Hand-over note, hospital visit

The logistics team at a city hospital wants a self-driving indoor courier that carries one crate at a time on a lifting deck. Porters now walk linen, samples and supplies between wards and racks. Other hospitals want the same, so plan for 40 a year.

**The load**
- One lidded Euro crate, 600 x 400 mm and 183 mm high, 35 kg in all.
- Their racks have powerless roller lanes at heights from 650 to 1,500 mm. The robot must pass the crate on and take it back without help, over either of its ends, lengthwise.
- Full lift in 20 s or less. The crate may not slide off on the way.

**The building**
- No more than 750 mm wide, 800 long and 2,050 high over everything. It must turn round within a 1,000 mm circle in the lift lobby.
- No more than 130 kg empty, for the old lifts.
- Smooth vinyl floors, and ramps of 1:12. At least 1.2 m/s on the flat. If power fails on a ramp, it must stop within 1.5 m and stay there.
- 10 hours on a charge.

**People**
- Patients, visitors and children stand next to it. EN ISO 3691-4 applies. No moving part may trap a hand, and anyone must be able to stop it from either side.
- It is wiped down daily with disinfectant.

**Upkeep**
- The hospital's technician has hand tools and a trolley jack. A battery or a wheel drive should be changed in half an hour.

**Money**
- We can sell at about 32,000 euros. Parts and outside work should stay under 16,000 a robot, and one-off tooling under 20,000 in all.

How it is built, and by whom, is open.

## Design

## What the crate and the ramp ask for

The crate weighs 343 N and the deck about 20 kg, so the lift carries (35 + 20) x 9.81 = 540 N through 850 mm. The worst moment comes at a rack, when the crate's centre is over the last roller, 262 ahead of the deck's middle.

I allow 112 kg for the robot, so it runs at 147 kg laden. A 1:12 ramp then pulls with 147 x 9.81 x 0.083 = 120 N.

## Lifting 850 mm without blocking either end

| Choice | Taken | Weighed against it | Why that loses |
|---|---|---|---|
| Lift | Deck between two uprights | Two-stage scissor, 550 arms | Folded to 100 high, it needs 2 x 540 / tan 5.2° = 12 kN |
| | | One mast at an end | Closes that end to crates |
| Lift drive | Two toothed belts, one cross shaft | Two ball screws | Dearer, and still need a cross drive |
| Crate transfer | Rollers | Flat belt | At a friction of 0.5, centring takes 172 N; on rollers, at 0.25, 86 N |
| Travel | Two driven wheels near the middle, four casters | One steered wheel | Cannot turn about its own middle |

The height follows from the stroke. Rollers at 1,500, a 183 crate and 9 of air put the roof's safety edges at 1,692, and the crowned roof ends at 1,827. The width follows from the crate: guides 416 apart when open, side guards, then uprights 492 apart inside and 596 outside.

## One motor, two belts

A 150 W motor with a 60:1 worm turns a cross shaft with a 24-tooth pulley at each end. At 0.48 N m and half the power lost, it lifts 0.48 x 60 x 0.5 / 0.0191 = 750 N; I rate it at 700 N against the 540 needed. One shaft keeps both sides level, and a spring brake has to hold the deck: 700 x 0.0191 = 13.4 N m at the shaft, which its order must specify.

Each side has a size 15 profile rail. Stroke 850, two blocks spanning 181.4, two 10 mm buffers and 4.3 of gap at each end make 1,060. At the rack each side carries about 51 N m, which is 51 / 0.12 = 425 N a block against a rating of 11.4 kN.

The carriage arms are worked hard. Each turns the corner from rail to deck through a strip 56.7 high and 6.35 thick, which 53 N m twists: 53,000 / (0.31 x 56.7 x 6.35²) = 75 MPa. S235 yields in shear at 235 / √3 = 136 MPa, so it takes this as a steady load; fatigue at the neck's radius-3 corner is still to be worked out. Steel also twists a third as much as aluminium would.

## Keeping the arch upright

The uprights are hollow 36 x 50 aluminium sections, joined by a crossbeam of the same section, so one die serves all three. They stand over the ends of a solid 63.5 x 25.4 bar, which takes their forward pitch in torsion to ledges on the chassis walls. With upright, bar and arm all giving, the deck's end should droop about 4 mm at the highest rack.

The rails must be parallel. Each upright stands on a round pin and a diamond pin. Slots in the arms give another 1 mm either way and are tightened after the deck has run its stroke.

## Wheels that stay on the floor

With casters 245 ahead of the axle and 205 behind, a ramp's crest or foot moves the drive wheels by 245 x 205 / (450 x 12) = 9.3 mm. They slide 12 up and 11 down on two posts each. Springs and the unit's own weight press each wheel down with 250 N.

Two wheels at 10 N m on a 100 radius give 200 N against the ramp's 120. The brakes give 2 x 13 / 0.1 = 260 N, so without power the robot slows at (260 - 120) / 147 = 0.95 m/s² and stops from 1.35 m/s in 0.96 m.

## Handling the crate

Eight rollers at 75 pitch form two zones, each driven by one motor roller through round belts. A left- and right-hand screw closes both guides: 10 W x 0.3 / 0.03 m/s = 100 N, against 86 N to slide a full crate. A 16 mm bolt rises at each end to keep the crate aboard.

## Hands near a moving deck

A bellows closes the space under the deck, and a brush closes the slit where each arm enters its upright. Side guards run 5 from the uprights, but by ISO 13857 a fingertip enters a slot over 4, so this gap must be narrowed to 4 at most. Soft edges under the rim, on the ears, on the guards and under the roof stop the lift. The top 300 mm is run at 30 mm/s. A safety laser watches the way ahead, and each upright has a stop button. With the deck away from travel height, a two-channel line holds the wheels to 0.2 m/s.

## What forty a year pays for

Injection moulds for covers this large would break the tooling limit. Large, open covers are vacuum-formed on simple moulds; ten shapes leave at most 2,000 euros each. Covers with feet, ledges and hollows are printed.

| Pieces | Material | Process | What it asks of the shape |
|---|---|---|---|
| Base skins, upright covers | ABS | Vacuum-formed, routed | Walls that lean open; fixings bonded on |
| Waist, deck surround | PETG | Printed | Split into quarters |
| Roof without its lenses, fixing blocks | ABS | Printed | |
| Uprights, crossbeam | 6063-T6 | Extruded, drilled | One section |
| Floor and adapter plates | 6061-T6 | Laser-cut, drilled | Flat |
| Walls, deck pan, front liners | 5052-H32 | Laser-cut, bent | One thickness each |
| Carriage arms | S235 | Laser-cut, bent | Inside radius 8 |
| Load bars, ledges, end blocks | 6061-T6 | Sawn, drilled | Stock bar sizes |
| Bearing pedestals, drive carriers | 6061-T6 | Milled from plate | Outline cut from one side |
| Half shafts | C45 | Turned, milled, ground | |

Bought: gearmotors, rails, belts, rollers, casters, stoppers, battery, controllers, sensors, safety edges and bellows.

## Leads to a deck that moves

Three coiled cables inside the bellows carry motor power, logic with data, and the safety edges. Each coil holds 12 x π x 48 = 1.8 m. Other leads climb inside the uprights, with slack behind the screen and stop buttons so that their plugs can come out with the cover.

## Building and opening it

Chassis, casters and ledges come first, then controller, bumper, battery and load bars, the adapter plate with its electrics, uprights, lift, and the crossbeam with the roof's middle band on it. The wheel drives slide in from the sides. The base's other covers follow. The deck is built on the bench and bolted to the rails; the covers of uprights and deck and the rest of the roof go on last.

For the technician, the battery sits behind a door held by magnets. A wheel drive is one cassette: pull off the side skin, jack that side up by 25, unplug the motor, draw four screws from below and slide it out.

## Check against the brief

| Target | Verdict |
|---|---|
| 35 kg crate | Met without the puller: 700 N rated for 540; to be checked again with its weight on the deck |
| 650 to 1,500, either end | Heights met; passing a crate on falls short, as the next row says, and is to be tested with the puller and the 4 mm droop |
| Take a crate back from a powerless lane | Missed: the rollers draw a crate in only once its end lies on them, so unless the lane slopes toward the robot, the crate stays there. The deck needs a driven puller that reaches out over either end, within the lift's spare 160 N, and also pushes a leaving crate, whose foot ends 14 inside its rim, the last 336 - 262 + 14 = 88, which the rollers can't |
| Crate stays aboard | Met: braking at 260 / 147 = 1.8 m/s² presses it on an end bolt with 62 N, and 800 N would bend that by only 55 MPa; guides stand at the sides |
| 20 s lift | Met: 550 / 100 + 300 / 30 = 15.5 s |
| 750 x 800 x 2,050 | Met: 677 over the side lasers, 699, 1,827 |
| 1,000 turning circle | Met: under 780; the wider base needs about 2 x (350 to a caster's pivot + 59 of swivel + 20 for the skin) = 858 |
| 130 kg | 112 estimated, without the changes asked for here, which may add 18 in all; to be weighed |
| 1.2 m/s | Met: 1.35 |
| Ramp, stop in 1.5 m | To be tested: 0.96 m from 1.35 m/s by calculation, but for that the tyres must grip at 260 / 500 = 0.52, and at 260 / 370 = 0.7 at the ramp's foot, where the springs press less; hence the lower ramp speed below. To stay there at 165 kg takes 134 N of the brakes' 260, and a grip of 134 / 370 = 0.36 at the foot, to be shown in the same test |
| 10 h | To be tested: 1,843 Wh allows 184 W; electronics take about 70 |
| EN ISO 3691-4, trapped hands | Missed: only sonars look back as it leaves a rack, so the rear needs a second safety laser. The front one is 104 deep and the battery leaves under 60 behind it, so a place has to be worked out together with the wider base. The round belts run open between the rollers and must be shielded from fingers, and the 5 gap beside the side guards must be narrowed to 4 at most. The rest is to be assessed and tested |
| Stop from either side | Met: a button on each upright, 980 high, about level with a wheelchair user's shoulder and within a three-year-old's reach of some 720 to the shoulder + 380 of arm = 1,100; at 1,290 small children and some wheelchair users would miss it |
| Disinfectant | To be tested; brushes and bellows folds are hard to wipe. The bellows is held by tape that peels off, but comes away for washing only once the three coiled cables inside it are unplugged and unclipped at their lower ends; the brush is bonded on and needs a holder that unclips |
| Half-hour changes | To be tested |
| Cost and tooling | Not costed; formed and printed covers, one extrusion die and stock bar serve it. Before release, all parts and outside work, with the changes asked for here, must be priced against 16,000, and moulds and die against 20,000 |

Weak spots, all still open:
- The base is only 500 wide and its casters stand 310 apart. With them turned inward, a sideways push of 112 x 9.81 x 135 / 1,500 = 99 N at shoulder height tips the empty robot. That is a miss, and the base must be widened within the 750 allowed: with casters 500 apart it takes 112 x 9.81 x 230 / 1,500 = 168 N from the side, but still only 112 x 9.81 x 185 / 1,500 = 136 N from the front, and a tip test in both directions must show whether that is enough. The floor plate, the adapter plate and the base's skins have to be laid out anew for it.
- Braking at 1.2 m/s² down a ramp needs a grip of 147 x 2.0 / 500 = 0.6, which a wet floor may not give. So the controller slows to 0.5 m/s ahead of every ramp on its map and keeps to that until the ramp ends: at the 165 kg that the changes allow, a grip of 165 x (9.81 x 0.083 + 0.5² / 3) / 370 = 0.4 then stops it within 1.5 m even at the foot, to be tested wet with the wheels locked.
- The centring drive has only 14 N to spare, on a guessed friction. Above 100 / 343 = 0.29 it needs a stronger gear motor, so the friction must be measured with a full crate first.

The model that follows doesn't have the puller, the rear laser, the wider base, the belt shields or the narrower guard gap yet, and all five hold up its release: four guard people, and without the puller it can't fetch a crate.

design.py (build123d, millimetres) builds the pieces and their assembly, and ends with product, the parts list, where each made piece names the folder of its shop programs. Its other words: bodies: what moves as one, the first standing still; joins: how the copies of a body hold; joints: a tree, each at 0 in the pose drawn; stops: copies that meet at the end of a range; couples: gears, screws, belts and cables; rolls: how it runs on the floor; springs: their two ends; cables: drawn only; order: each copy with the way it comes from, and how far; show: about six seconds of the product at work; along: threaded on before the wire is fixed; slings: cloth or cord fast to two bodies; bends: pressed aside as the other moves; carries: the load of its use; yearly: how many are made in a year; spec: the ratings, loads, sizes and flows of such a product; drives: what moves each axis; tools: tool points with their payload. Part 1 of 5:

FILE: design.py
"""Indoor crate courier: a two-wheel base, an arch, and a roller deck that lifts inside the arch. The front is +y."""
import functools
import math

from build123d import *


# Stock
PLATE, SHEET, WALL_SHEET, THIN = 6.35, 3.04, 2.28, 1.52
SKIN = 3  # wall of all covers
SEAM = 1  # gap between covers
BOND = 0.1  # glue line
CLEAR = {3: 3.4, 4: 4.5, 5: 5.5, 6: 6.6, 8: 9}  # ISO 273 medium
LEAD_IN, HEAD_BORE = 0.5, (11, 7)  # chamfer of a seat; counterbore for M6
PILOT = 3.1  # for 3.9 thread-forming screws
CLINCH = {4: (5.4, 7.9), 5: (6.4, 8.7)}  # hole and body of self-clinching nuts
DOWEL, DOWEL_TIGHT, DOWEL_SLIP, DOWEL_DEPTH = (4, 12), 3.97, 4.02, 8  # ISO 8734; pressed into the adapter plate, a slip fit in what stands on it
DIAMOND_D, DIAMOND_LAND, DIAMOND_W = 3.96, 0.8, 2.8  # head of the second pin of each pair; the pair takes up 0.14 either way in the distance of its holes
PLUG_L, M12_PLUG = 12, (45, 7.5)  # a socket with its plug in; length and radius of the safety laser's M12 plugs
SIDES = (1, -1)
X, Y, Z = Vector(1, 0, 0), Vector(0, 1, 0), Vector(0, 0, 1)

# Base skins
SKIRT_Z, BASE_TOP = 40, 383
BELLY_Z = (SKIRT_Z + BASE_TOP) / 2
BULGE = 9  # of the skins at half height
END_R, NOSE_Y, CREASE_ANGLE, CREASE_R = 420, 340.5, 28, 30
SIDE_X, SEAM_Y, SEAM_BOW = 241, 200, 45
SLOT_Z0, SLOT_Z1 = 165, 209  # laser slot
BAND_Z, DOOR_X = 335, 125
DOOR_NOTCH, BUMPER_NOTCH = (93, 57), (118, 73)  # half width, top
SONAR_XS, SONAR_Z, SONAR_D, SONAR_WINDOW = (-91, -31, 31, 91), 359, 22, (226, 34)
DISC_Y, DISC_Z, DISC_R, DISH_R, DISH_X = -9, 186, 96, 104, 239
DISH = ((132, 250), (165, 300))  # radius and x of the dish's knee and of its mouth in the cheek
CHEEK_Z, CHEEK_R = 330, 340  # the cheek starts to curve in; its radius
LUG_W, LUG_L, LUG_H, LUG_HOLE, HANGER_H = 18, 34, 12, 26, 56
MAGNET, KEEPER_X, KEEPER_HOLE = (8, 4), LUG_L + 0.3, 45  # 20 N each
TYPE_PLATE, TYPE_PLATE_AT = (42, 86, 0.5), (153, 101)  # on the left rear corner; x, z

# Chassis
FLOOR_Z = 100
FLOOR_TOP, TOP_UNDER = FLOOR_Z + PLATE, BASE_TOP - PLATE
AXLE_Y, WHEEL_D, WHEEL_W, TRACK, HUB_D, HUB_WEB, HUB_RECESS = -23, 200, 50, 400, 150, 22, 130
AXLE_Z, WHEEL_X, AXLE_D = WHEEL_D / 2, (TRACK - WHEEL_W) / 2, 15
CASTER_X, CASTER_SPANS, CASTER_D, CASTER_TRAIL, CASTER_HOLES = 155, (245, -205), 75, 20, (45, 75)  # as far out as they can swivel inside the skirt
# Each pair of caster springs is preloaded to 745 N, over half of the laden robot: the casters stay on their stops under a push or a stop, and give only at a sill
CASTER_TRAVEL, CASTER_SPRING, CASTER_SPRING_X, CASTER_SEAT, CASTER_PAD, CASTER_PEG = 4, (3.2, 17, 34), 26.5, 5.5, 9, (10, 6)  # spring: wire, outside, fitted length
WALL_X, WALL_Y0, WALL_Y1, WALL_FLANGE, WALL_SCREW_X = 92, -272, 142, 22, 106
WALL_FOOT_YS, WALL_HEAD_YS = (-225, -110, 55, 112), (-262, -145, 92, 130)
ROD_X, ROD_SPAN, ROD_D, ROD_SPIGOT, ROD_THREAD, BUSH_D, BUSH_L = 161, 61, 12.7, (9, 6), (6, 16), 15.875, 15.875
BUMP, DROOP, REBOUND_T = 12, 11, 4  # the crest and the foot of a 1:12 ramp take 9.5
ROD_FOOT, ROD_Z = (22, 15), FLOOR_TOP + PLATE  # diameter, across flats
CARRIER_X, CARRIER_T, CARRIER_Z0, CARRIER_Z1 = 150, 22, ROD_Z + REBOUND_T + DROOP, 250  # bushes 106 apart: 40 N of friction at rated pull
GEARBOX_BOLTS, GEARBOX_PILOT = 56, 40
BAR_W, BAR_H, BAR_L, BAR_BOLTS = 63.5, 25.4, 566, 46  # the load bars are solid: the rear one takes the arch's pitch to the walls in torsion
BAR_UNDER = TOP_UNDER - BAR_H
LEDGE_W, LEDGE_H, LEDGE_SCREW_YS = 19.05, 22.225, (-61, -20, 20, 61)
LEDGE_X, LEDGE_SCREW_Z = WALL_X + WALL_SHEET + LEDGE_W / 2, BAR_UNDER - 13
YOKE_T, YOKE_W, YOKE_BOLT, YOKE_SINK, DRIVER_WAY = 12.7, 26, 22, 14, 11  # its bolts stand this far beyond the rods, and a long key reaches them through the floor plate
YOKE_Z = BAR_UNDER - YOKE_T
ROD_L = YOKE_Z - ROD_Z
SPRING_D, SPRING_WIRE, SPRING_COILS, SPRING_FREE = 18.5, 2.2, 16, 116  # 3.4 N/mm, 94 N each: with its own weight each drive wheel presses 250 N, and 185 at the foot of a ramp
SPRING_L = YOKE_Z - CARRIER_Z1
BATTERY, BATTERY_Y = (176, 345, 210), -290  # size; rear face
ISOLATOR, ISOLATOR_AT, ISOLATOR_BOLTS, ISOLATOR_EAR = (60, 60, 38), (-220, 250), 74, 5  # on the right wall, behind the corner skin that pulls off its magnets
CONTROLLER, CONTROLLER_Y, CONTROLLER_SCREWS = (2 * WALL_X - 0.4, 82, 215), 101, ((122, 245), (122, 300))
SCANNER_Y, SCANNER_Z, SCANNER_BACK, SCANNER_SCREWS = 255, 168, 202, (70, 55)
BRACKET_Z0, BRACKET_Z1, BRACKET_Y = 228, 317, 105
BAFFLE, BAFFLE_AT, BAFFLE_ANGLE, BAFFLE_SCREW = (210, 19.05, 44.45, 1.5), (130, 141), 30, 80
SLOT_FLOOR_Z = FLOOR_TOP + 57
LOW_LASER_Y, CHARGER_Y, BOBBIN_H, BUMPER_ANGLE = 292, -255, 15, 15
# The bumper floats on two rows of bobbins, which shear but keep it upright: about 45 N at any height close the gap to the plungers and trip them
BOBBIN_ROWS, BUMPER_ARM, BUMPER_FOOT, PLUNGER_GAP = (LUG_HOLE, 96), 105, (-11, 36), 0.5  # from the skin; the foot reaches below and above the arm's underside
BOBBIN_THREAD, BUMPER_WASHER = (4, 4), (4.3, 9, 0.8)  # size and depth in a 15 x 15 rubber buffer; ISO 7089 M4
KEY_W, KEY_L, KEY_SEAT, KEYWAY = 5, 16, 3, 2.3  # DIN 6885 A 5 x 5

# Arch
LINER_X, ARCH_X, ARCH_SEAM_Z, ARCH_R = 246, 298, 1657, 28
RIM_X = LINER_X + THIN
ARCH_REAR, ARCH_FRONT, ARCH_LEAN = -168, 34, 4.5
ARCH_Y = (ARCH_REAR + ARCH_FRONT) / 2
# z; y of the rear crease, the front crease and the front edge
UPRIGHT_ROWS = ((360, -104, 126, 168), (420, -104, 126, 168), (500, -104, 118, 157), (565, -104, 102, 136), (650, -104, 66, 88), (750, -104, 44, 55), (840, -104, 33, 39),
                (930, -114, ARCH_FRONT - ARCH_LEAN, ARCH_FRONT), (1060, -143, ARCH_FRONT - ARCH_LEAN, ARCH_FRONT),
                (1190, ARCH_REAR + ARCH_LEAN, ARCH_FRONT - ARCH_LEAN, ARCH_FRONT), (1680, ARCH_REAR + ARCH_LEAN, ARCH_FRONT - ARCH_LEAN, ARCH_FRONT))
POD_Y, POD_Z, POD_X, POD_R, POD_D = -102, 514, 304, 40, 50
GRIP = (18, 5, 1095, 1202)  # radius, depth, from, to
SCREEN_Y, SCREEN_Z, SCREEN, SCREEN_CUT = -64, 1456, (108, 206), (98, 196)
STOP_Z, STOP_HOLE, KEY_Z, KEY_PITCH, BUTTON_HOLE, BUTTON_DEPTH, RELEASE_X, RELEASE_Z = 980, 22.3, 1337, 28, 16.5, 9, 262, 1217  # small children and wheelchair users reach the stop buttons too
SLIT_Y0, SLIT_Y1, SLIT_LIP, CAP_D = -33.5, -6, 16, 66  # the carriage arm passes through this slit, and parts its brush
EDGE_Z, EDGE_H, EDGE_W, EDGE_L, EDGE_Y = 1692, 8, 14, 430, 93  # a safety edge forms the roof's lower lip at the front and the rear
ROOF_UNDER, ROOF_EAVE, ROOF_RISE, ROOF_FULLNESS, ROOF_CORNER = EDGE_Z + EDGE_H, 1738, 90, 2.3, 30
EDGE_WAYS, BARRIER_Z, BARRIER_D = [(160, s * EDGE_Y) for s in SIDES], 1631, 12
ROOF_BAND = ((88, 1680), (79, 1765), (48, 1835))  # x, z along the band's seam
ROOF_LENS = ((310, 1741), (186, 1756), (88, 1826))  # x, z along the lens's edge
ROOF_SCREWS, ROOF_SCREW_Z = [(x, s * 80) for x in (110, 200) for s in SIDES], ROOF_UNDER + 3.5
SOFFIT_BOSS_XS, BAND_BOSS_X = (125, 195), 35
SOFFIT_OVAL, SOFFIT_OVAL_AT, CAP_HOLES = (44, 12), (234, -72), (26, 30)  # a sunken oval in each corner of the archway; radius and angle of two holes low in each idler cap
CORE_W, CORE_L, CORE_WALL, CORE_FACE, CORE_TOP, PORTS, PORT_D, PORT_DEPTH = 36, 50, 4, 7, 1708, (24, 38), 5, 22
RAIL_W, SHOULDER = 15, (3, 2.5)  # the rail is pushed against a shoulder of the extrusion
CORE_X, CORE_Y = RIM_X + CORE_W / 2, AXLE_Y - ROD_SPAN
CORE_FRONT, CORE_OUT = CORE_Y + CORE_L / 2, RIM_X + CORE_W
HEAD_T = 12.7
BEAM_Z = CORE_TOP + HEAD_T
LINER_SCREW_ZS, REAR_BLOCK_ZS, FRONT_BLOCK_ZS, SLANT_BLOCK_Z = (480, 780, 1050, 1320, 1600), (1300, 1600), (980, 1290, 1590), 780
RIB_ZS, RIB_T, RIB_X, RIB_NOSE, RIB_SCREW_Y, RIB_PLAY, RIB_SEAT = (700, 1010, 1260, 1620), 12.7, 288, 18.5, 24.3, 0.3, 6
BLOCK_HOLE, SLANT_HOLE = 7, 22
ROOF_LIGHT_X, BEAM_END = 170, CORE_OUT + 4

# Lift
DECK_Z, TRANSFER = 695, (650, 1500)
RAIL_Z, RAIL_L, RAIL_PITCH, RAIL_HOLES, RAIL_SEAT = 560, 1060, 60, 18, 9.7  # size 15 profile rail
RAIL_ZS = [RAIL_Z + RAIL_L / 2 + (k - (RAIL_HOLES - 1) / 2) * RAIL_PITCH for k in range(RAIL_HOLES)]
RUNNER_ZS, RUNNER_H, RUNNER_BOLTS, RUNNER_STEEL, RUNNER_L = (650, 770), 28, 26, 39.4, 61.4
RUNNER_THREAD = (4, 5)  # size and depth in a size 15 carriage
SWITCH_ZS = [z + end - DECK_Z - s * (RUNNER_STEEL / 2 + 2) for z, end, s in zip(RUNNER_ZS, TRANSFER, SIDES)]  # they trip 2 past each end of the stroke
BUFFER, BUFFER_Y, BUFFER_THREAD = (15, 10), 24, (4, 8)  # met 4.3 past each end, and 2 shorter under the drive's peak; a crate's lid would touch the safety edges at 9, the roof at 17
END_BLOCK, END_BLOCK_HOLES, END_BLOCK_SINK = (14.287, 31.75, 38), (16, 30), 11.2
RAIL_ENDS = ((RAIL_Z, -1), (RAIL_Z + RAIL_L, 1))  # height, and the way out
PULLEY_TEETH, BELT_PITCH, BELT_W, BELT_BACK, BELT_LAND = 24, 5, 15, 1.15, 0.55  # HTD 5M
PULLEY_R = PULLEY_TEETH * BELT_PITCH / (2 * math.pi)
ARM_Y = CORE_FRONT + RUNNER_H
SHAFT_Y, SHAFT_Z, IDLER_Z = ARM_Y + PLATE + BELT_BACK + PULLEY_R, BASE_TOP + 38, 1662  # the 2600 belt is stretched by 2
LIP_ZS = (RAIL_Z - 100, IDLER_Z - CAP_D / 2 - 3)
SHAFT_X0, SHAFT_BAR, SHAFT_END, SHAFT_SEAT = 2, 15.875, 13.98, 15.01
WORM_W, BEARING_X, PULLEY_X, SHAFT_X1, KEY_XS, KEY_FLOOR = 63, 237, CORE_X - 18, 275, (16, 259), 7 - KEY_SEAT
BEARING, BEARING_SEAT = (15, 32, 9), 31.98  # 6002; N7
PEDESTAL_T, PEDESTAL_BOLTS, PEDESTAL_FOOT, PEDESTAL_BORE = 16, 62, 10, 28
WORM_BOLTS, PEDESTAL_DOWELS = (44, 94), 30
FORK_W, FORK_T, FORK_GAP, FORK_TOP, FORK_BOLTS, PIN_D = 33, 30, 21, CORE_TOP - 7, 16, 10
PIN_L, PIN_HEAD, PIN_THREAD = FORK_W - 0.3, (14, 3), (5, 10)
CLAMP_Z, CLAMP_W, CLAMP_T, CLAMP_BOLTS = sum(RUNNER_ZS) / 2, 32, 6, (24, 36)  # the clamp clears the brush's holder wherever its arm settles
ARM_FLOAT = 1  # slots let each arm find its rail; its screws are tightened once the deck has run through its stroke
ARM_Z0, ARM_Z1, ARM_TOP, ARM_BEND, ARM_END, ARM_NECK_X = RUNNER_ZS[0] - RUNNER_L / 2, 676, RUNNER_ZS[1] + RUNNER_L / 2, 8, 92, 233
ARM_BOLTS = [(y, z) for y in (19, 78) for z in (634, 660)]

# Waist and bellows
WAIST_X, WAIST_Z, WAIST_TIP, SCOOP_X, WAIST_R = 245, 472, 520, 133, 16
SPEAKER_ANGLE, SPEAKER_Z, SPEAKER = 11.7, 422, (22, 16)
WAIST_FEET, FOOT_H = ((45, 268), (160, 222)), 10
BELLOWS, BELLOWS_FOLDS, FOLD_DEPTH = ((208, 172), (125, 278)), 20, 32  # corners
RING_Z = BASE_TOP + 70
RING_TOP = RING_Z + THIN
RING_POSTS = ((95, 244), (230, 125))

# Deck
PAN_X, PAN_Y, PAN_Z, PAN_TOP, PAN_BEND = 214, 285, 616, 689, 4
PAN_FLOOR = PAN_Z + SHEET
ROLLER_D, ROLLER_PITCH, ROLLER_L, GROOVE_XS, GROOVE_D, CORD = 50, 75, 406, (170, 190), 42, 4
ROLLER_Z = DECK_Z - ROLLER_D / 2
ROLLER_YS = [(k - 3.5) * ROLLER_PITCH for k in range(8)]
MOTOR_ROLLERS = (1, 6)
MOTOR_YS = [ROLLER_YS[k] for k in MOTOR_ROLLERS]
AXLE_HEX, AXLE_THREAD, AXLE_NUT, AXLE_SLOT = 11, 12, 6, 12.4  # a motor roller's lead leaves on the left through the usual 11 hexagon with an M12 x 1 thread
ANCHOR, ANCHOR_BOLTS, SIDE_WAY_Z = (52, 24), 38, 642  # the plate that takes its torque; height of the leads' ways through the pan's wall
RIM_Z0, RIM_Z1, RIM_NOSE, RIM_CORNER, EAR, EAR_Y = 614, PAN_TOP + SKIN, 336, (212, 300), (281, 212), 195  # the ears' hard faces stay 25 from the uprights and their buttons
EAR_FOOT, EAR_Z, RIM_R = (252, 249), 672, 50  # below this height the ears draw in toward the rim's foot
GUARD_X0, GUARD_X1, GUARD_TOP, GUARD_KNEE, GUARD_FALL = 228, 241, 805, (140, 100), 26  # 5 from the liner, too little for a finger; the top turns down at this y, on this radius, by this angle
GUARD_X = (GUARD_X0 + GUARD_X1) / 2
# Safety edges lead wherever the deck closes on the frame: under the rim, on the ears' faces and on top of the guards
DECK_EDGE, RIM_EDGE_END, EDGE_BLOCK, EDGE_WAY, GUARD_WAY_Y = (12, 16), 120, (7, 14, 12), 5, 100  # width, height; it switches after 2 and gives 11 more, and the lift stops within 10
EAR_EDGE = ((249, 621), (274, 671, 40), (274, 722, 40), (264, 752, 40), (247, 770))  # x, z and bend radius along its middle
EAR_WAY = (EAR_EDGE[0][0] + 3, EAR_Y, EAR_EDGE[0][1] + 10)
EDGE_PLUG = Vector(GUARD_X1 - SKIN - 1.5 - EDGE_BLOCK[0] / 2, RIM_EDGE_END - EDGE_BLOCK[1] / 2, RIM_Z0 + 8)
GUARD_ROWS = ((660, 279, 208, 272), (715, 281, 204, 254), (760, 274, 194, 228), (792, 260, 172, 196), (810, 246, 135, 150))  # z, outer x, y at the outer and the inner face
RIM_SCREWS, RIM_TAB = ((45, 297), (135, 297)), (2 * ROLLER_PITCH, PAN_TOP - 10)
CLOSED = 8.8  # how far the guides have come in to the crate
LEAD_Z, LEAD, CENTRING, SLIDER_X, SLIDER_H, SLIDER_BOLTS = 643, 4, 50, 174, 10, (16, 15)
MINI_RAIL_X, MINI_RAIL_L, MINI_RAIL_HOLES, SLIDER_L, SLIDER_PITCH = 130, 140, (-60, -20, 20, 60), 40, 42
SLIDER_XS = (SLIDER_X, SLIDER_X - SLIDER_PITCH)
SLIDER_THREAD = (3, 3)  # size and depth in a miniature 9 carriage
GUIDE_STOP_X, HOME_AT, HOME_HOLES = MINI_RAIL_X - MINI_RAIL_L / 2 - 3.4, (-SLIDER_X - SLIDER_L / 2, -11), (-10, -22)
FINGER_T, FINGER_FOOT, GUIDE_X, GUIDE_T, GUIDE_L, GUIDE_Z, GUIDE_H, GUIDE_BOLTS, GUIDE_SINK = 22, 7.5, 208, 9.525, 380, 705, 19.05, 11, 9
GUIDE_RAMP = (50, 7)
GATE_Y, GATE_RISE, GATE_BOLTS, GATE_FLANGE, GATE_BODY, GATE_D = 311, 25, (54, 18), 5, (42, 26, 57), 16  # the end stops rise past the crate's lowest rib
GATE_PLATE, GATE_PLATE_BOLTS, GATE_END = (68, 198, 9.53), ((22, 208), (22, 286)), GATE_Y + 16  # width, inner end, thickness
GATE_Z = PAN_FLOOR + GATE_PLATE[2]
PAN_LIP = ((155, RIM_SCREWS[0][1] + 8, 5), (46, RIM_SCREWS[0][1] + 8, 3), (GATE_PLATE[0] / 2, GATE_END, 5))  # corners
EYE_X, EYE_YS, CARD, CARD_AT = -50, (-225, 75, 225), (90, 100, 22), (0, 130)
CRATE, CRATE_FOOT, LID_H, HANDOVER = (398, 598, 170), 15, 13, 650  # Euro crate 600 x 400
HINGE = (12, 30, 6)  # three hinges on the lid's right, two slide catches on its left
HINGES = [(s * (CRATE[0] - HINGE[0]) / 2, y) for s, ys in ((1, (-190, 0, 190)), (-1, (-160, 160))) for y in ys]

# Electrics
MODULES = {"Lift drive": ((50, 90, 45), (145, 115)), "Converter": ((50, 90, 36), (-145, 115)), "Logic controller": ((54, 90, 58), (145, -152)),
           "Safety relay": ((45, 90, 58), (-145, -152)), "Ethernet switch": ((40, 60, 28), (75, 195)), "Contactor": ((40, 50, 52), (-70, 205)),
           "Deck switch": ((30, 36, 45), (0, 265))}  # size, place
BOARD, BOARD_HOLES, BOARD_Y, BOARD_T, BOARD_POST = (110, 70), (100, 60), -165, 1.6, 10
LIGHT, LIGHT_HOLES, BOARD_R, BOARD_HOLE = (90, 36), 80, 2, 3.2
HALO, HALO_HOLES, HALO_LED_R, DIFFUSER_Z, DIFFUSER_T = (148, 202), (116, 116), 98.5, 5, 2  # the ring board behind each light disc
HATCHES, HATCH_D, GROMMET_D = [(s * 60, 112) for s in SIDES], 60, 30  # fingers reach the base controller's plugs through the hatches
CORE_INLET_Z, CORE_OUTLET_Z, CORE_WAY, CORE_INLET, CORE_WINDOW, PAN_WAY = 412, 1400, 16, 22, 25, 24
COILS, COIL_X, COIL_R, COIL_TURNS, CLIP_EYE = ((1, -62), (-1, -62), (-1, -187)), 80, 24, 12, (11, 4.5)  # side and y of the deck's three coiled cables; the eye of their clips from its screw
CLIP_POSTS, CLIP_NUTS = [[(s * (COIL_X + r - CLIP_EYE[0]), y + ahead) for s, y in COILS] for r, ahead in ((COIL_R, 38), (-COIL_R, 78))]

CONTROLLER_TOP, CONTROLLER_FRONT = CONTROLLER[2], CONTROLLER[1] / 2
# Each unit's keyed sockets: place in the unit, way out, diameter of the lead, and size if not the usual one. Sensors, edges, buttons, rollers and the centring motor come with a moulded lead and plug
SOCKETS = {
    "Base controller": {
        **{name: ((x, -15, CONTROLLER_TOP + 12), -Y, d) for name, x, d in (("battery 1", 6, 6), ("battery 2", -6, 6), ("charge 1", -42, 6), ("charge 2", -56, 6),
                                                                         ("sonar 1", 22, 3), ("sonar 2", 32, 3), ("sonar 3", 42, 3), ("sonar 4", 52, 3))},
        **{name: ((x, y, CONTROLLER_TOP), Z, d) for name, x, y, d in (("power", -60, 27, 8), ("stop loop", -74, 11, 4), ("left release", -60, 11, 3), ("left speaker", -46, 17, 3),
                                                                    ("network", 62, 27, 5), ("screen", 74, 11, 4), ("right release", 60, 11, 3), ("right speaker", 46, 17, 3),
                                                                    ("slow", -74, 24, 3), ("on and off", 75, 23, 3))},
        "safety laser": ((22, 1, CONTROLLER_TOP + 13), Y, 6, *M12_PLUG),
        **{name: ((x, CONTROLLER_FRONT, z), Y, d) for name, x, z, d in (("low laser", 0, 30, 4), ("right bumper", 16, 36, 3), ("left bumper", -16, 36, 3))},
        "right wheel": ((66, -7, CONTROLLER_TOP + 15), X, 8), "left wheel": ((-66, -7, CONTROLLER_TOP + 15), -X, 8)},
    "Safety relay": {
        **{name: ((x, 45, z), Y, d) for name, x, z, d in (("left stop", -18, 28, 3), ("safety edges", -9, 28, 3), ("right stop", 9, 28, 3), ("travel height", 18, 28, 3),
                                                        ("left barrier", -18, 40, 3), ("right barrier", 18, 40, 3), ("contactor", -18, 16, 4), ("slow", -9, 16, 3), ("stop loop", 9, 16, 4), ("lift drive", 18, 16, 3))},
        "supply": ((22.5, -13, 22), X, 4), "status": ((22.5, -30, 48), X, 4), "deck edges": ((22.5, 28, 42), X, 6)},
    "Logic controller": {
        **{name: ((x, 45, z), Y, d) for name, x, z, d in (("network", -18, 16, 5), ("lift drive", 10, 16, 4), ("deck switch", -9, 28, 3), ("deck", -18, 44, 6))},
        "supply": ((-27, -13, 22), -X, 5), "status": ((-27, -30, 48), -X, 4)},
    "Lift drive": {
        **{name: ((x, -45, z), -Y, d) for name, x, z, d in (("control", 10, 16, 4), ("safety", -9, 16, 3), ("limit 1", -19, 12, 3), ("limit 2", -19, 22, 3))},
        "power": ((-25, 32, 30), -X, 8), "motor": ((-25, -25, 34), -X, 8)},
    "Ethernet switch": {"base": ((-10, -30, 14), -Y, 5), "logic": ((10, -30, 14), -Y, 5), "right laser": ((20, 10, 10), X, 4), "left laser": ((-20, -12, 10), -X, 4), "supply": ((-20, 2, 10), -X, 3)},
    "Contactor": {"line": ((11, -25, 34), -Y, 8), "coil": ((-11, -25, 14), -Y, 4), "converter": ((-20, -5, 20), -X, 5), "lift drive": ((20, -8, 30), X, 8), "deck": ((20, 8, 16), X, 8)},
    "Converter": {"line": ((14, 45, 20), Y, 5), "board": ((14, -45, 22), -Y, 4), "switch": ((25, 38, 8), X, 3)},
    "Deck switch": {"line": ((-15, 0, 14), -X, 8), "deck": ((-15, 0, 32), -X, 6), "control": ((15, 0, 32), X, 3)},
    "Roller card": {
        **{name: ((-CARD[0] / 2, y, 12), -X, d) for name, y, d in (("front roller", -40, 5), ("front stopper", -28, 4), ("front sensor", -17, 3), ("middle sensor", -7, 3),
                                                                 ("rear roller", 6, 5), ("rear stopper", 18, 4), ("rear sensor", 29, 3), ("home sensor", 39, 3))},
        **{name: ((x, CARD[1] / 2, 12), Y, d) for name, x, d in (("power", -32, 6), ("bus", 32, 6), ("centring", 16, 4))}},
    "Wheel gearmotor": {"lead": ((0, 200, -5.5), Z, 8)}, "Lift gearmotor": {"lead": ((28.5, 94, 30), X, 8)},
    "Safety laser": {"lead": ((51, -25, 105), X, 6, *M12_PLUG)}, "Low laser": {"lead": ((-31, 0, 15), -X, 4)},
    "Charge contacts": {"pole 1": ((28, 7, 14), X, 6), "pole 2": ((28, -7, 14), X, 6)},
    "Isolator": {name: ((ISOLATOR[0] / 2, y, 20), X, 6) for name, y in (("battery", 14), ("load", -14))},
    "Screen": {"lead": ((CORE_Y - SCREEN_Y, CORE_OUTLET_Z - SCREEN_Z, -10), -Z, 4)}, "Stop body": {"lead": ((0, 0, -18), -Z, 3)},
    "Stopper": {"lead": ((0, -GATE_BODY[1] / 2, 10), -Y, 4)},
}


def grid(du, dv):
    """The four corners of a hole pattern."""
    return [(a * du / 2, b * dv / 2) for a in SIDES for b in SIDES]


def quadrants(points):
    return [(a * x, b * y) for x, y in points for b in SIDES for a in SIDES]


def aim(point, axis=Z, across=None):
    """The place at point whose z runs along axis."""
    return Plane(origin=point, z_dir=axis, x_dir=across).location


def outline(*corners):
    """A closed outline through (u, v) or (u, v, corner radius)."""
    points = [c[:2] for c in corners]
    turn = sum(a[0] * b[1] - a[1] * b[0] for a, b in zip(points, points[1:] + points[:1]))
    with BuildSketch() as shape:
        Polygon(*(points if turn > 0 else points[::-1]), align=None)
        for u, v, radius in (c for c in corners if len(c) > 2):
            fillet(shape.vertices().sort_by_distance((u, v, 0))[0], radius)
    return shape.sketch


def symmetric(*corners):
    """An outline from the corners of its right half."""
    return outline(*corners, *[(-c[0], *c[1:]) for c in corners[::-1]])


def prism(sketch, axis, start, end):
    """The sketch drawn out along X (sketch in y, z), Y (x, z) or Z (x, y)."""
    plane = Plane.YZ.offset(start) if axis == X else Plane.XZ.offset(-start) if axis == Y else Plane.XY.offset(start)
    with BuildPart() as solid:
        extrude(plane * sketch, amount=end - start, dir=axis)
    return solid.part


def block(x0, x1, y0, y1, z0, z1):
    return Solid.make_box(x1 - x0, y1 - y0, z1 - z0, Plane((x0, y0, z0)))


def boss(d, length, axis, *points, mode=Mode.ADD):
    """Adds a cylinder from each point along axis to the part being built."""
    add([Solid.make_cylinder(d / 2, length, Plane(origin=p, z_dir=axis)) for p in points], mode=mode)


def drill(d, depth, axis, *points):
    boss(d, depth, axis, *points, mode=Mode.SUBTRACT)


def seat(d, depth, axis, *points):
    """A fitted bore with its lead-in."""
    drill(d, depth, axis, *points)
    add([Solid.make_cone(d / 2 + LEAD_IN, d / 2 - LEAD_IN, 2 * LEAD_IN, Plane(origin=p, z_dir=axis)) for p in points], mode=Mode.SUBTRACT)


def dowel_holes(axis, *points):
    """Blind and reamed."""
    r = DOWEL_SLIP / 2
    cut(*[aim(p, axis) * turned((0, 0), (r, 0), (r, DOWEL_DEPTH), (0, DOWEL_DEPTH + 0.6 * r)) for p in points])


def cut(*tools):
    add(list(tools), mode=Mode.SUBTRACT)


def keep(tool):
    add(tool, mode=Mode.INTERSECT)


def turned(*corners):
    """A body of revolution about z through (radius, z) corners."""
    with BuildPart() as solid:
        revolve(Plane.XZ * outline(*corners), Axis.Z)
    return solid.part


def sleeve(bore, d, length):
    return turned((bore / 2, 0), (d / 2, 0), (d / 2, length), (bore / 2, length))


def sized(point, way, d, length=PLUG_L, radius=None):
    """An entry of SOCKETS, with the usual sizes filled in."""
    return point, way, d, length, radius or d / 2 + 2


def connectors(name):
    """Adds the unit's sockets, each with its key and with the plug in it"""
    for point, way, d, length, r in (sized(*entry) for entry in SOCKETS[name].values()):
        shell = turned((0, -2), (r, -2), (r, length - 5), (r - 1, length - 4), (r - 1, length), (0, length))
        add([aim(point, way, X if way.Z else Z) * shape for shape in (shell, block(0, r + 0.7, -0.7, 0.7, -2, 6))])


def other_hand(part):
    with BuildPart() as mirrored:
        mirror(part, about=Plane.YZ)
    return mirrored.part


# ---------------------------------------------------------------- base skins: vacuum-formed ABS, routed


def swell(z):
    """0 at the skirt and the top of the base, 1 at half height."""
    return 1 - ((z - BELLY_Z) / (BASE_TOP - BELLY_Z)) ** 2


def plan(z, inset, side):
    """The base from above at height z: round ends and slanted corners, inset from the skin, between flat sides at x = side."""
    s, angle = swell(z), math.radians(CREASE_ANGLE)
    radius = END_R + BULGE * s
    crease = Vector(radius * math.sin(angle), NOSE_Y - END_R + radius * math.cos(angle))
    slant = Vector(SIDE_X + BULGE * s, SEAM_Y + SEAM_BOW * s) - crease
    corner = crease + slant * ((side + inset - crease.X) / slant.X)
    with BuildSketch() as shape:
        with BuildLine():
            for k in SIDES:
                ThreePointArc((-crease.X, k * crease.Y), (0, k * (NOSE_Y + BULGE * s)), (crease.X, k * crease.Y))
                Polyline((k * crease.X, crease.Y), (k * corner.X, corner.Y), (k * corner.X, -corner.Y), (k * crease.X, -crease.Y))
        make_face()
        fillet(shape.vertices(), CREASE_R)
        if inset:
            offset(amount=-inset)
    return shape.sketch


@functools.cache
def hull(inset):
    """The body from which the front and rear skins are cut."""
    with BuildPart() as body:
        loft([Plane.XY.offset(z) * plan(z, inset, SIDE_X + BULGE * swell(z) + 16 - inset) for z in (SKIRT_Z - 30, BELLY_Z, BASE_TOP + 30)])
    return body.part


def side_profile(inset):
    """The base from the front."""
    with BuildSketch() as shape:
        with BuildLine():
            arcs = [ThreePointArc(*[(k * (SIDE_X + BULGE * swell(z) - inset), z) for z in (SKIRT_Z - 30, BELLY_Z, BASE_TOP + 30)]) for k in SIDES]
            for end in (0, 1):
                Line(arcs[0] @ end, arcs[1] @ end)
        make_face()
    return shape.sketch


def end_trim(x0, x1, z0, z1, notch=None, window=False):
    """The routed outline of a front or rear skin, in x and z."""
    with BuildSketch() as trim:
        add(side_profile(SKIN + SEAM))
        add(outline((x0, z0), (x1, z0), (x1, z1), (x0, z1)), mode=Mode.INTERSECT)
        if notch:
            add(symmetric((notch[0] + 6, z0 - 5), (notch[0] - 2, notch[1], (notch[1] - z0) / 2)), mode=Mode.SUBTRACT)
        if window:
            with Locations((0, SONAR_Z)):
                SlotOverall(*SONAR_WINDOW, mode=Mode.SUBTRACT)
    return trim.sketch


TRIMS = {"front skin": (-ARCH_X, ARCH_X, SLOT_Z1, BASE_TOP), "bumper": (-ARCH_X, ARCH_X, SKIRT_Z, SLOT_Z0, BUMPER_NOTCH),
         "sonar band": (-ARCH_X, ARCH_X, BAND_Z, BASE_TOP, None, True), "battery door": (-DOOR_X, DOOR_X, SKIRT_Z, BAND_Z - SEAM, DOOR_NOTCH),
         "corner left": (DOOR_X + SEAM, ARCH_X, SKIRT_Z, BAND_Z - SEAM), "corner right": (-ARCH_X, -DOOR_X - SEAM, SKIRT_Z, BAND_Z - SEAM)}


def end_skin(name):
    """A skin that faces +y; the rear ones are turned round on the robot."""
    with BuildPart() as skin:
        add(hull(0))
        keep(prism(end_trim(*TRIMS[name]), Y, SEAM_Y - 30, NOSE_Y + 30))
        cut(hull(SKIN))
    return skin.part


def make_front_skin():
    return end_skin("front skin")


def make_bumper():
    return end_skin("bumper")


def make_sonar_band():
    return end_skin("sonar band")


def make_battery_door():
    return end_skin("battery door")


def make_corner_skin_left():
    return end_skin("corner left")


def make_corner_skin_right():
    return end_skin("corner right")


def make_type_plate():
    w, h, t = TYPE_PLATE
    face = Pos(*TYPE_PLATE_AT) * RectangleRounded(w, h, 4)
    with BuildPart() as plate:
        add(hull(-BOND - t))
        keep(prism(face, Y, SEAM_Y, NOSE_Y + 30))
        cut(hull(-BOND))
    return plate.part


def arch_section(rear_crease, front_crease, front, inset, root, crest=ARCH_X, radius=ARCH_R):
    """An upright from above: a flat outer face between two slanted walls, which run on inward to x = root."""
    def wall(edge, crease, way, x):
        slope = (crease - edge) / (ARCH_X - RIM_X)
        return x, edge + slope * (x - RIM_X) + way * inset * math.hypot(1, slope)
    return outline(wall(ARCH_REAR, rear_crease, 1, root), (*wall(ARCH_REAR, rear_crease, 1, crest - inset), radius - inset),
                   (*wall(front, front_crease, -1, crest - inset), radius - inset), wall(front, front_crease, -1, root))


@functools.cache
def side_body(inset):
    """The right flank: a barrelled side, the cheek that carries the upright's foot down, and the dish of the light disc."""
    root, radius = SIDE_X - 25 - inset, CHEEK_R - inset
    (knee_r, knee_x), (mouth_r, mouth_x) = DISH
    with BuildSketch() as curve:
        with Locations((ARCH_X - CHEEK_R, CHEEK_Z)):
            Circle(radius)
            Rectangle(radius, radius, align=Align.MIN)
    with BuildPart() as flank:
        add(prism(arch_section(*UPRIGHT_ROWS[0][1:], inset, root, ARCH_X + 30), Z, SKIRT_Z, BASE_TOP + 30))
        keep(prism(curve.sketch, Y, -300, 300))
        fillet([e for e in flank.edges() if e.center().X > SIDE_X and e.bounding_box().size.Z > 20], ARCH_R - inset)
        add(prism(side_profile(inset), Y, -SEAM_Y - 75, SEAM_Y + 75))
        keep(block(root, 320, -300, 300, 0, 450))
        cut(aim((0, DISC_Y, DISC_Z), X) * turned((0, DISH_X - inset), (DISH_R + 6 + inset / 4, DISH_X - inset), (knee_r + 0.7 * inset, knee_x + 1 - 0.8 * inset), (mouth_r + 1.2 * inset, mouth_x), (0, mouth_x)))
        on_dish = lambda p: abs(math.hypot(p.Y - DISC_Y, p.Z - DISC_Z) - knee_r - 1.2 * inset - (p.X - knee_x - 1) * (mouth_r - knee_r) / (mouth_x - knee_x - 1)) < 0.3
        lip = [e for e in flank.edges() if (e @ 0.5).X > knee_x + 4 and all(on_dish(e @ t) for t in (0.2, 0.5, 0.8)) and e.geom_type != GeomType.LINE]
        fillet(lip, 5 - inset)
    return flank.part


def side_trim():
    """The routed outline of a side skin, in y and z."""
    with BuildSketch() as trim:
        with BuildLine():
            for k in SIDES:
                ThreePointArc((k * SEAM_Y, SKIRT_Z), (k * (SEAM_Y + SEAM_BOW), BELLY_Z), (k * SEAM_Y, BASE_TOP))
            for z in (SKIRT_Z, BASE_TOP):
                Line((-SEAM_Y, z), (SEAM_Y, z))
        make_face()
        with Locations((DISC_Y, DISC_Z)):
            Circle(DISH_R, mode=Mode.SUBTRACT)
        add(outline((0, SLOT_Z0), (300, SLOT_Z0), (300, SLOT_Z1), (0, SLOT_Z1)), mode=Mode.SUBTRACT)
    return trim.sketch


@functools.cache
def make_side_skin_right():
    with BuildPart() as skin:
        add(side_body(0))
        keep(prism(side_trim(), X, SIDE_X - 15, 320))
        cut(side_body(SKIN))
    return skin.part


def make_side_skin_left():
    return other_hand(make_side_skin_right())


def make_light_ring():
    """Translucent cup, open to the inside; the ring board's LEDs stand right behind the rim that shows round the disc. z = 0 lies on the inside of the skin."""
    r, top = DISH_R - 0.5, DIFFUSER_Z + DIFFUSER_T
    with BuildPart() as ring:
        add(turned((HALO[0] / 2, DIFFUSER_Z), (r - DIFFUSER_T, DIFFUSER_Z), (r - DIFFUSER_T, -DIFFUSER_T), (DISH_R + 5, -DIFFUSER_T), (DISH_R + 5, 0), (r, 0), (r, top), (HALO[0] / 2, top)))
        posts = level(grid(*HALO_HOLES), 0)
        boss(7, DIFFUSER_Z, Z, *posts)
        drill(1.8, top, Z, *posts)
    return ring.part


def make_light_disc():
    return turned((0, 0), (DISC_R, 0), (DISC_R, 4.5, 3), (DISC_R - 30, 7), (0, 7))


def on_end(angle, z, way=1, inset=SKIN + BOND):
    """The point inside the front (way 1) or rear skin at that angle from the centre line, and the way out from it."""
    out = Vector(math.sin(math.radians(angle)), way * math.cos(math.radians(angle)))
    return Vector(0, way * (NOSE_Y - END_R), z) + out * (END_R + BULGE * max(swell(z), 0) - inset), out


SONARS = [on_end(math.degrees(math.asin(x / END_R)), SONAR_Z, inset=SKIN - 1) for x in SONAR_XS]


def make_sonar_bezel():
    """The sunken panel behind the band's window."""
    heights = (SONAR_Z - 22, SONAR_Z + 17)
    with BuildPart() as bezel:
        with BuildSketch(Plane.YZ):
            add(outline(*[(NOSE_Y + BULGE * swell(z) - SKIN - BOND, z) for z in heights], *[(NOSE_Y - 9, z) for z in heights[::-1]]))
        revolve(axis=Axis((0, NOSE_Y - END_R, 0), Z))
        keep(block(-SONAR_WINDOW[0] / 2 - 8, SONAR_WINDOW[0] / 2 + 8, 0, 400, 0, 400))
        for point, out in SONARS:
            drill(SONAR_D + 0.2, 30, -out, point + out * 5)
    return bezel.part


def skin_lean(z, rise):
    """How much further out a skin stands at that rise above z."""
    return BULGE * (swell(z + rise) - swell(z))


def lug(z, way, height=LUG_H, hole=None):
    """A block bonded inside a skin; it bears on the chassis face at height z, from which it rises (way 1) or hangs"""
    face = [(skin_lean(z, way * h), h) for h in (height - LUG_H, height)]
    step = [(-LUG_L / 2, 0), (-LUG_L / 2, height - LUG_H)] if height > LUG_H else []
    with BuildPart() as part:
        add(prism(outline((-LUG_L, 0), *step, *face, (-LUG_L, height)), Y, -LUG_W / 2, LUG_W / 2))
        if hole:
            drill(hole, LUG_H, Z, (-LUG_HOLE, 0, 0))
        drill(MAGNET[0] + 2 * BOND, MAGNET[1], X, (-KEEPER_X, 0, LUG_H / 2))
    return part.part


def make_lower_lug():
    return lug(FLOOR_TOP, 1)


def make_upper_lug():
    return lug(TOP_UNDER, -1, hole=PILOT)


def make_hanger_lug():
    return lug(TOP_UNDER, -1, HANGER_H)


def make_bumper_lug():
    """An arm that stands on two bobbins, with a tall gusseted foot bonded inside the bumper; its end works the switch"""
    low, high = BUMPER_FOOT
    face = [(skin_lean(FLOOR_TOP + BOBBIN_H, h), h) for h in (low, (low + high) / 2, high)]
    with BuildSketch() as side:
        with BuildLine():
            ThreePointArc(*face)
            Polyline(face[2], (-4, high), (-19, LUG_H), (-BUMPER_ARM, LUG_H), (-BUMPER_ARM, 0), (-13, 0), (-5, low), face[0])
        make_face()
    with BuildPart() as arm:
        add(prism(side.sketch, Y, -LUG_W / 2, LUG_W / 2))
        drill(CLEAR[4], LUG_H, Z, *[(-row, 0, 0) for row in BOBBIN_ROWS])
    return arm.part


def lug_places(z, axis, front=(), rear=(), side=None):
    spots = [on_end(s * a, z, way) for way, angles in ((1, front), (-1, rear)) for a in angles for s in SIDES]
    if side:
        spots += [(Vector(s * (SIDE_X + BULGE * swell(z) - SKIN - BOND / 2), k * side, z), X * s) for s in SIDES for k in SIDES]
    return [aim(point, axis, out) for point, out in spots]


LOWER_LUGS = lug_places(FLOOR_TOP, Z, rear=(15.5, 25), side=160)
UPPER_LUGS = lug_places(TOP_UNDER, -Z, front=(19,), rear=(19.5,), side=189)
HANGER_LUGS = lug_places(TOP_UNDER, -Z, rear=(8.4, 25))
BUMPER_LUGS = lug_places(FLOOR_TOP + BOBBIN_H, Z, front=(BUMPER_ANGLE,))
BUMPER_SWITCHES = [at * Pos(-BUMPER_ARM - PLUNGER_GAP - 16, 0, -BOBBIN_H) for at in BUMPER_LUGS]
# The front skin and the sonar band are screwed on; the battery door, the corners and the sides pull off their magnets
SCREWED_LUGS, TOP_MAGNET_LUGS = UPPER_LUGS[:4], UPPER_LUGS[4:] + HANGER_LUGS
MAGNET_LUGS = LOWER_LUGS + TOP_MAGNET_LUGS


def lug_holes(places, inward=LUG_HOLE):
    return [tuple((at * Pos(-inward, 0, 0)).position)[:2] for at in places]


def make_magnet():
    with BuildPart() as magnet:
        boss(*MAGNET, X, (0, 0, 0))
    return magnet.part


def make_keeper():
    with BuildPart() as keeper:
        add(prism(outline((0, 14), (0, 0, 1.5), (-17, 0), (-17, 2), (-2, 2), (-2, 14)), Y, -8, 8))
        drill(CLEAR[4], 2, Z, (KEEPER_X - KEEPER_HOLE, 0, 0))
    return keeper.part


# ---------------------------------------------------------------- waist and bellows


def octagon(grow):
    """The bellows from above."""
    (x0, y0), (x1, y1) = BELLOWS
    half = [(x0 + grow, y0 + 0.35 * grow), (x1 + 0.5 * grow, y1 + grow)]
    return symmetric(*[(x, -y) for x, y in half[::-1]], *half)


@functools.cache
def waist_body(inset):
    """Upright walls on the base's outline, scooped at the ends, with a rolled top edge."""
    rise = (WAIST_TIP - WAIST_Z) / (WAIST_X - SCOOP_X)
    with BuildPart() as body:
        add(prism(plan(BASE_TOP, inset, WAIST_X - inset), Z, BASE_TOP + SEAM - inset, 600))
        cut(prism(symmetric((SCOOP_X + inset / 5, WAIST_Z - inset, 40 + inset), (300 + inset / 5, WAIST_Z - inset + rise * (300 - SCOOP_X)), (300, 700)), Y, -400, 400))
        fillet([e for e in body.edges() if e.bounding_box().min.Z > WAIST_Z - 10 and e.bounding_box().size.Y < 500], WAIST_R - inset)
    return body.part


@functools.cache
def waist(speaker):
    """The quarter at +x, +y."""
    with BuildPart() as cover:
        add(waist_body(0))
        cut(waist_body(SKIN), prism(octagon(4), Z, BASE_TOP, 600))
        for x, y in WAIST_FEET:
            add(block(x - 8, x + 8, y - 8, 400, BASE_TOP + SEAM, BASE_TOP + FOOT_H) & waist_body(SKIN / 2))
            boss(14, 2, Z, (x, y, BASE_TOP))
            drill(CLEAR[4], FOOT_H, Z, (x, y, BASE_TOP))
        add(block(BELLOWS[0][0] + 4, 300, 0, SKIN - ARCH_REAR - 8, RING_Z, 600) & waist_body(SKIN / 2))  # keeps fingers from the lift's pulley
        keep(block(SEAM / 2, 300, -ARCH_REAR - 8, 400, 0, 600))
        if speaker:
            point, out = on_end(SPEAKER_ANGLE, SPEAKER_Z, inset=2)
            rim = Plane(origin=point, z_dir=out, x_dir=Z.cross(out))
            with BuildSketch(rim):
                Ellipse(SPEAKER[0] + 3, SPEAKER[1] + 3)
            extrude(amount=-8)
            with BuildSketch(rim):
                Ellipse(SPEAKER[0] + BOND, SPEAKER[1] + BOND)
            extrude(amount=10, both=True, mode=Mode.SUBTRACT)
    return cover.part


def make_waist_front_right():
    return waist(True)


def make_waist_front_left():
    return other_hand(waist(True))


def make_waist_rear_left():
    return waist(False)


def make_waist_rear_right():
    return other_hand(waist(False))


def make_bellows():
    """Folded coated fabric; it opens to 1,200."""
    pitch = (PAN_Z - RING_TOP) / BELLOWS_FOLDS
    with BuildPart() as bellows:
        for inset, mode in ((0, Mode.ADD), (5, Mode.SUBTRACT)):
            loft([Plane.XY.offset(k * pitch / 2) * octagon(-inset - FOLD_DEPTH * (k % 2)) for k in range(2 * BELLOWS_FOLDS + 1)], ruled=True, mode=mode)
    return bellows.part


# ---------------------------------------------------------------- upright covers and roof


def upright_row(z):
    """The row at any height, on a curve through UPRIGHT_ROWS that never overshoots them."""
    rows = UPRIGHT_ROWS
    rates = [[(v - u) / (b[0] - a[0]) for u, v in zip(a, b)] for a, b in zip(rows, rows[1:])]
    slopes = [rates[0], *([2 * p * q / (p + q) if p * q > 0 else 0 for p, q in zip(a, b)] for a, b in zip(rates, rates[1:])), rates[-1]]
    k = max(i for i, row in enumerate(rows[:-1]) if row[0] <= z)
    h = rows[k + 1][0] - rows[k][0]
    t = (z - rows[k][0]) / h
    return [(1 - t) ** 2 * ((1 + 2 * t) * a + t * h * p) + t * t * ((3 - 2 * t) * b + (t - 1) * h * q) for a, b, p, q in zip(rows[k], rows[k + 1], slopes[k], slopes[k + 1])][1:]

@functools.cache
def upright_body(inset):
    """The right upright with the boss of its side laser and a finger grip."""
    root = RIM_X - 12 - inset
    with BuildPart() as body:
        loft([Plane.XY.offset(z) * arch_section(*upright_row(z), inset, root) for z in range(UPRIGHT_ROWS[0][0], UPRIGHT_ROWS[-1][0] + 1, 40)])
        add(aim((0, POD_Y, POD_Z), X) * turned((0, RIM_X), (POD_R + 14 - inset, RIM_X), (POD_R - 0.8 * inset, POD_X - inset, 7 - inset), (0, POD_X - inset)))
        radius, depth, z0, z1 = GRIP
        cut(Pos(ARCH_X + radius - depth, POD_Y, 0) * turned((0, z0 - inset), (radius + inset, z0 - inset, radius + inset - 1), (radius + inset, z1 + inset, radius + inset - 1), (0, z1 + inset)))
    return body.part


def on_wall(edge, crease, x, z, inset):
    """The point at x on the right upright's front or rear wall, and the way out from it."""
    along = Vector(ARCH_X - RIM_X, crease - edge).normalized()
    out = Z.cross(along) * math.copysign(1, edge - crease)
    start = Vector(RIM_X, edge, z) - out * inset
    return start + along * ((x - start.X) / along.X), out


RELEASE = on_wall(ARCH_REAR, ARCH_REAR + ARCH_LEAN, RELEASE_X, RELEASE_Z, 0)
KEY_YS = [SCREEN_Y + s * KEY_PITCH / 2 for s in SIDES]


def upright_windows(screen):
    """What is routed out of an upright's outer face, in y and z."""
    with BuildSketch() as windows:
        with Locations((POD_Y, POD_Z)):
            Circle(POD_D / 2 + 1)
        with Locations((CORE_Y, STOP_Z)):
            Circle(STOP_HOLE / 2)
        if screen:
            with Locations((SCREEN_Y, SCREEN_Z)):
                RectangleRounded(*SCREEN_CUT, 5)
            with Locations(*[(y, KEY_Z) for y in KEY_YS]):
                Circle(BUTTON_HOLE / 2)
    return windows.sketch


@functools.cache
def upright_shell():
    with BuildPart() as shell:
        add(upright_body(0))
        keep(block(RIM_X + 2 * BOND, 320, -300, 300, BASE_TOP + SEAM, ARCH_SEAM_Z))
        cut(upright_body(SKIN))
        drill(BUTTON_HOLE, 12, -RELEASE[1], RELEASE[0] + RELEASE[1] * 4)
    return shell.part


def upright_cover(screen):
    with BuildPart() as cover:
        add(upright_shell())
        cut(prism(upright_windows(screen), X, ARCH_X - 10, 320))
    return cover.part


def make_upright_cover_right():
    return upright_cover(True)


def make_upright_cover_left():
    return other_hand(upright_cover(False))


def cover_block(lean, hole):
    """Bonded inside an upright's wall; a liner is screwed to its face z = 0"""
    slope = lean / (ARCH_X - RIM_X)
    with BuildPart() as part:
        add(prism(outline((slope, 0), (hole + 5, 0), (hole + 5, 12), (12 * slope, 12), (slope, 1)), Y, -15, 15))
        drill(PILOT, 12, Z, (hole, 0, 0))
    return part.part


def make_edge_block():
    return cover_block(ARCH_LEAN, BLOCK_HOLE)


def make_slant_block():
    return cover_block(UPRIGHT_ROWS[0][1] - ARCH_REAR, SLANT_HOLE)


def block_places(edge, crease, heights):
    y = on_wall(edge, crease, RIM_X, 0, SKIN + BOND)[0].Y
    return [aim((s * RIM_X, y, z), X * s, Y * math.copysign(1, crease - edge)) for s in SIDES for z in heights]


REAR_BLOCKS = block_places(ARCH_REAR, ARCH_REAR + ARCH_LEAN, REAR_BLOCK_ZS)
FRONT_BLOCKS = block_places(ARCH_FRONT, ARCH_FRONT - ARCH_LEAN, FRONT_BLOCK_ZS)
SLANT_BLOCKS = block_places(ARCH_REAR, UPRIGHT_ROWS[0][1], (SLANT_BLOCK_Z,))
BLOCK_SCREWS = [at * Pos(BLOCK_HOLE, 0, -THIN) for at in REAR_BLOCKS + FRONT_BLOCKS] + [at * Pos(SLANT_HOLE, 0, -THIN) for at in SLANT_BLOCKS]


@functools.cache
def roof_body(inset):
    """The crowned roof, about the arch's middle at y = 0."""
    half, sections = (ARCH_FRONT - ARCH_REAR) / 2 - inset, []
    for angle in (0, 6, 15, 25, 35, 45, 55, 65, 74, 82):
        size, rise = [f(math.radians(angle)) ** (2 / ROOF_FULLNESS) for f in (math.cos, math.sin)]
        with BuildSketch(Plane.XY.offset(ROOF_EAVE + (ROOF_RISE - inset) * rise)) as section:
            RectangleRounded(2 * (ARCH_X - inset) * size, 2 * half * size, size * (ARCH_R - inset + 60 * rise ** 2))
        sections.append(section.sketch)
    with BuildPart() as body:
        loft(sections)
        extrude(sections[0], amount=ARCH_SEAM_Z + SEAM - inset - ROOF_EAVE)
    return body.part


def archway(grow):
    return prism(symmetric((LINER_X + grow, 1600), (LINER_X + grow, ROOF_UNDER + grow, ROOF_CORNER + grow)), Y, -200, 200)


def beyond_seam(arc, shift=0):
    """All of the roof that lies outboard of a seam."""
    points = [(x + shift, z) for x, z in arc]
    with BuildSketch() as zone:
        with BuildLine():
            ThreePointArc(*points)
            Polyline(points[2], (points[2][0], 1900), (320, 1900), (320, min(points[0][1], ROOF_EAVE if points[0][0] > ARCH_X else 1600)), points[0])
        make_face()
    return prism(zone.sketch, Y, -200, 200)


def make_roof_end():
    half = (ARCH_FRONT - ARCH_REAR) / 2
    with BuildPart() as end:
        add(roof_body(0))
        keep(beyond_seam(ROOF_BAND, SEAM))
        cut(beyond_seam(ROOF_LENS), archway(SKIN))
        cut(roof_body(SKIN))
        for x, y in ROOF_SCREWS:
            add(block(x - 7, x + 7, *sorted((math.copysign(abs(y) - 6, y), math.copysign(half - 1, y))), ROOF_SCREW_Z + SKIN, ROOF_SCREW_Z + SKIN + LUG_H))
            drill(PILOT, LUG_H, Z, (x, y, ROOF_SCREW_Z + SKIN))
    return end.part


def make_roof_lens():
    with BuildPart() as lens:
        add(roof_body(0))
        keep(beyond_seam(ROOF_LENS))
        cut(roof_body(SKIN))
    return lens.part


def make_roof_band():
    """A closed sleeve over the middle of the crossbeam."""
    with BuildPart() as band:
        add(roof_body(0))
        keep(block(-100, 100, -200, 200, ROOF_UNDER, 1900))
        cut(beyond_seam(ROOF_BAND), other_hand(beyond_seam(ROOF_BAND)))
        cut(roof_body(SKIN) & block(-110, 110, -200, 200, ROOF_UNDER + SKIN, 1900))
        beam_bosses((BAND_BOSS_X, -BAND_BOSS_X))
    return band.part


def beam_bosses(xs):
    """Hollow bosses that reach from the roof's underside up to the crossbeam."""
    feet = [(x, CORE_Y - ARCH_Y, ROOF_UNDER) for x in xs]
    boss(16, BEAM_Z - ROOF_UNDER, Z, *feet)
    drill(10, BEAM_Z - ROOF_UNDER - 4, Z, *feet)
    drill(CLEAR[4], BEAM_Z - ROOF_UNDER, Z, *feet)
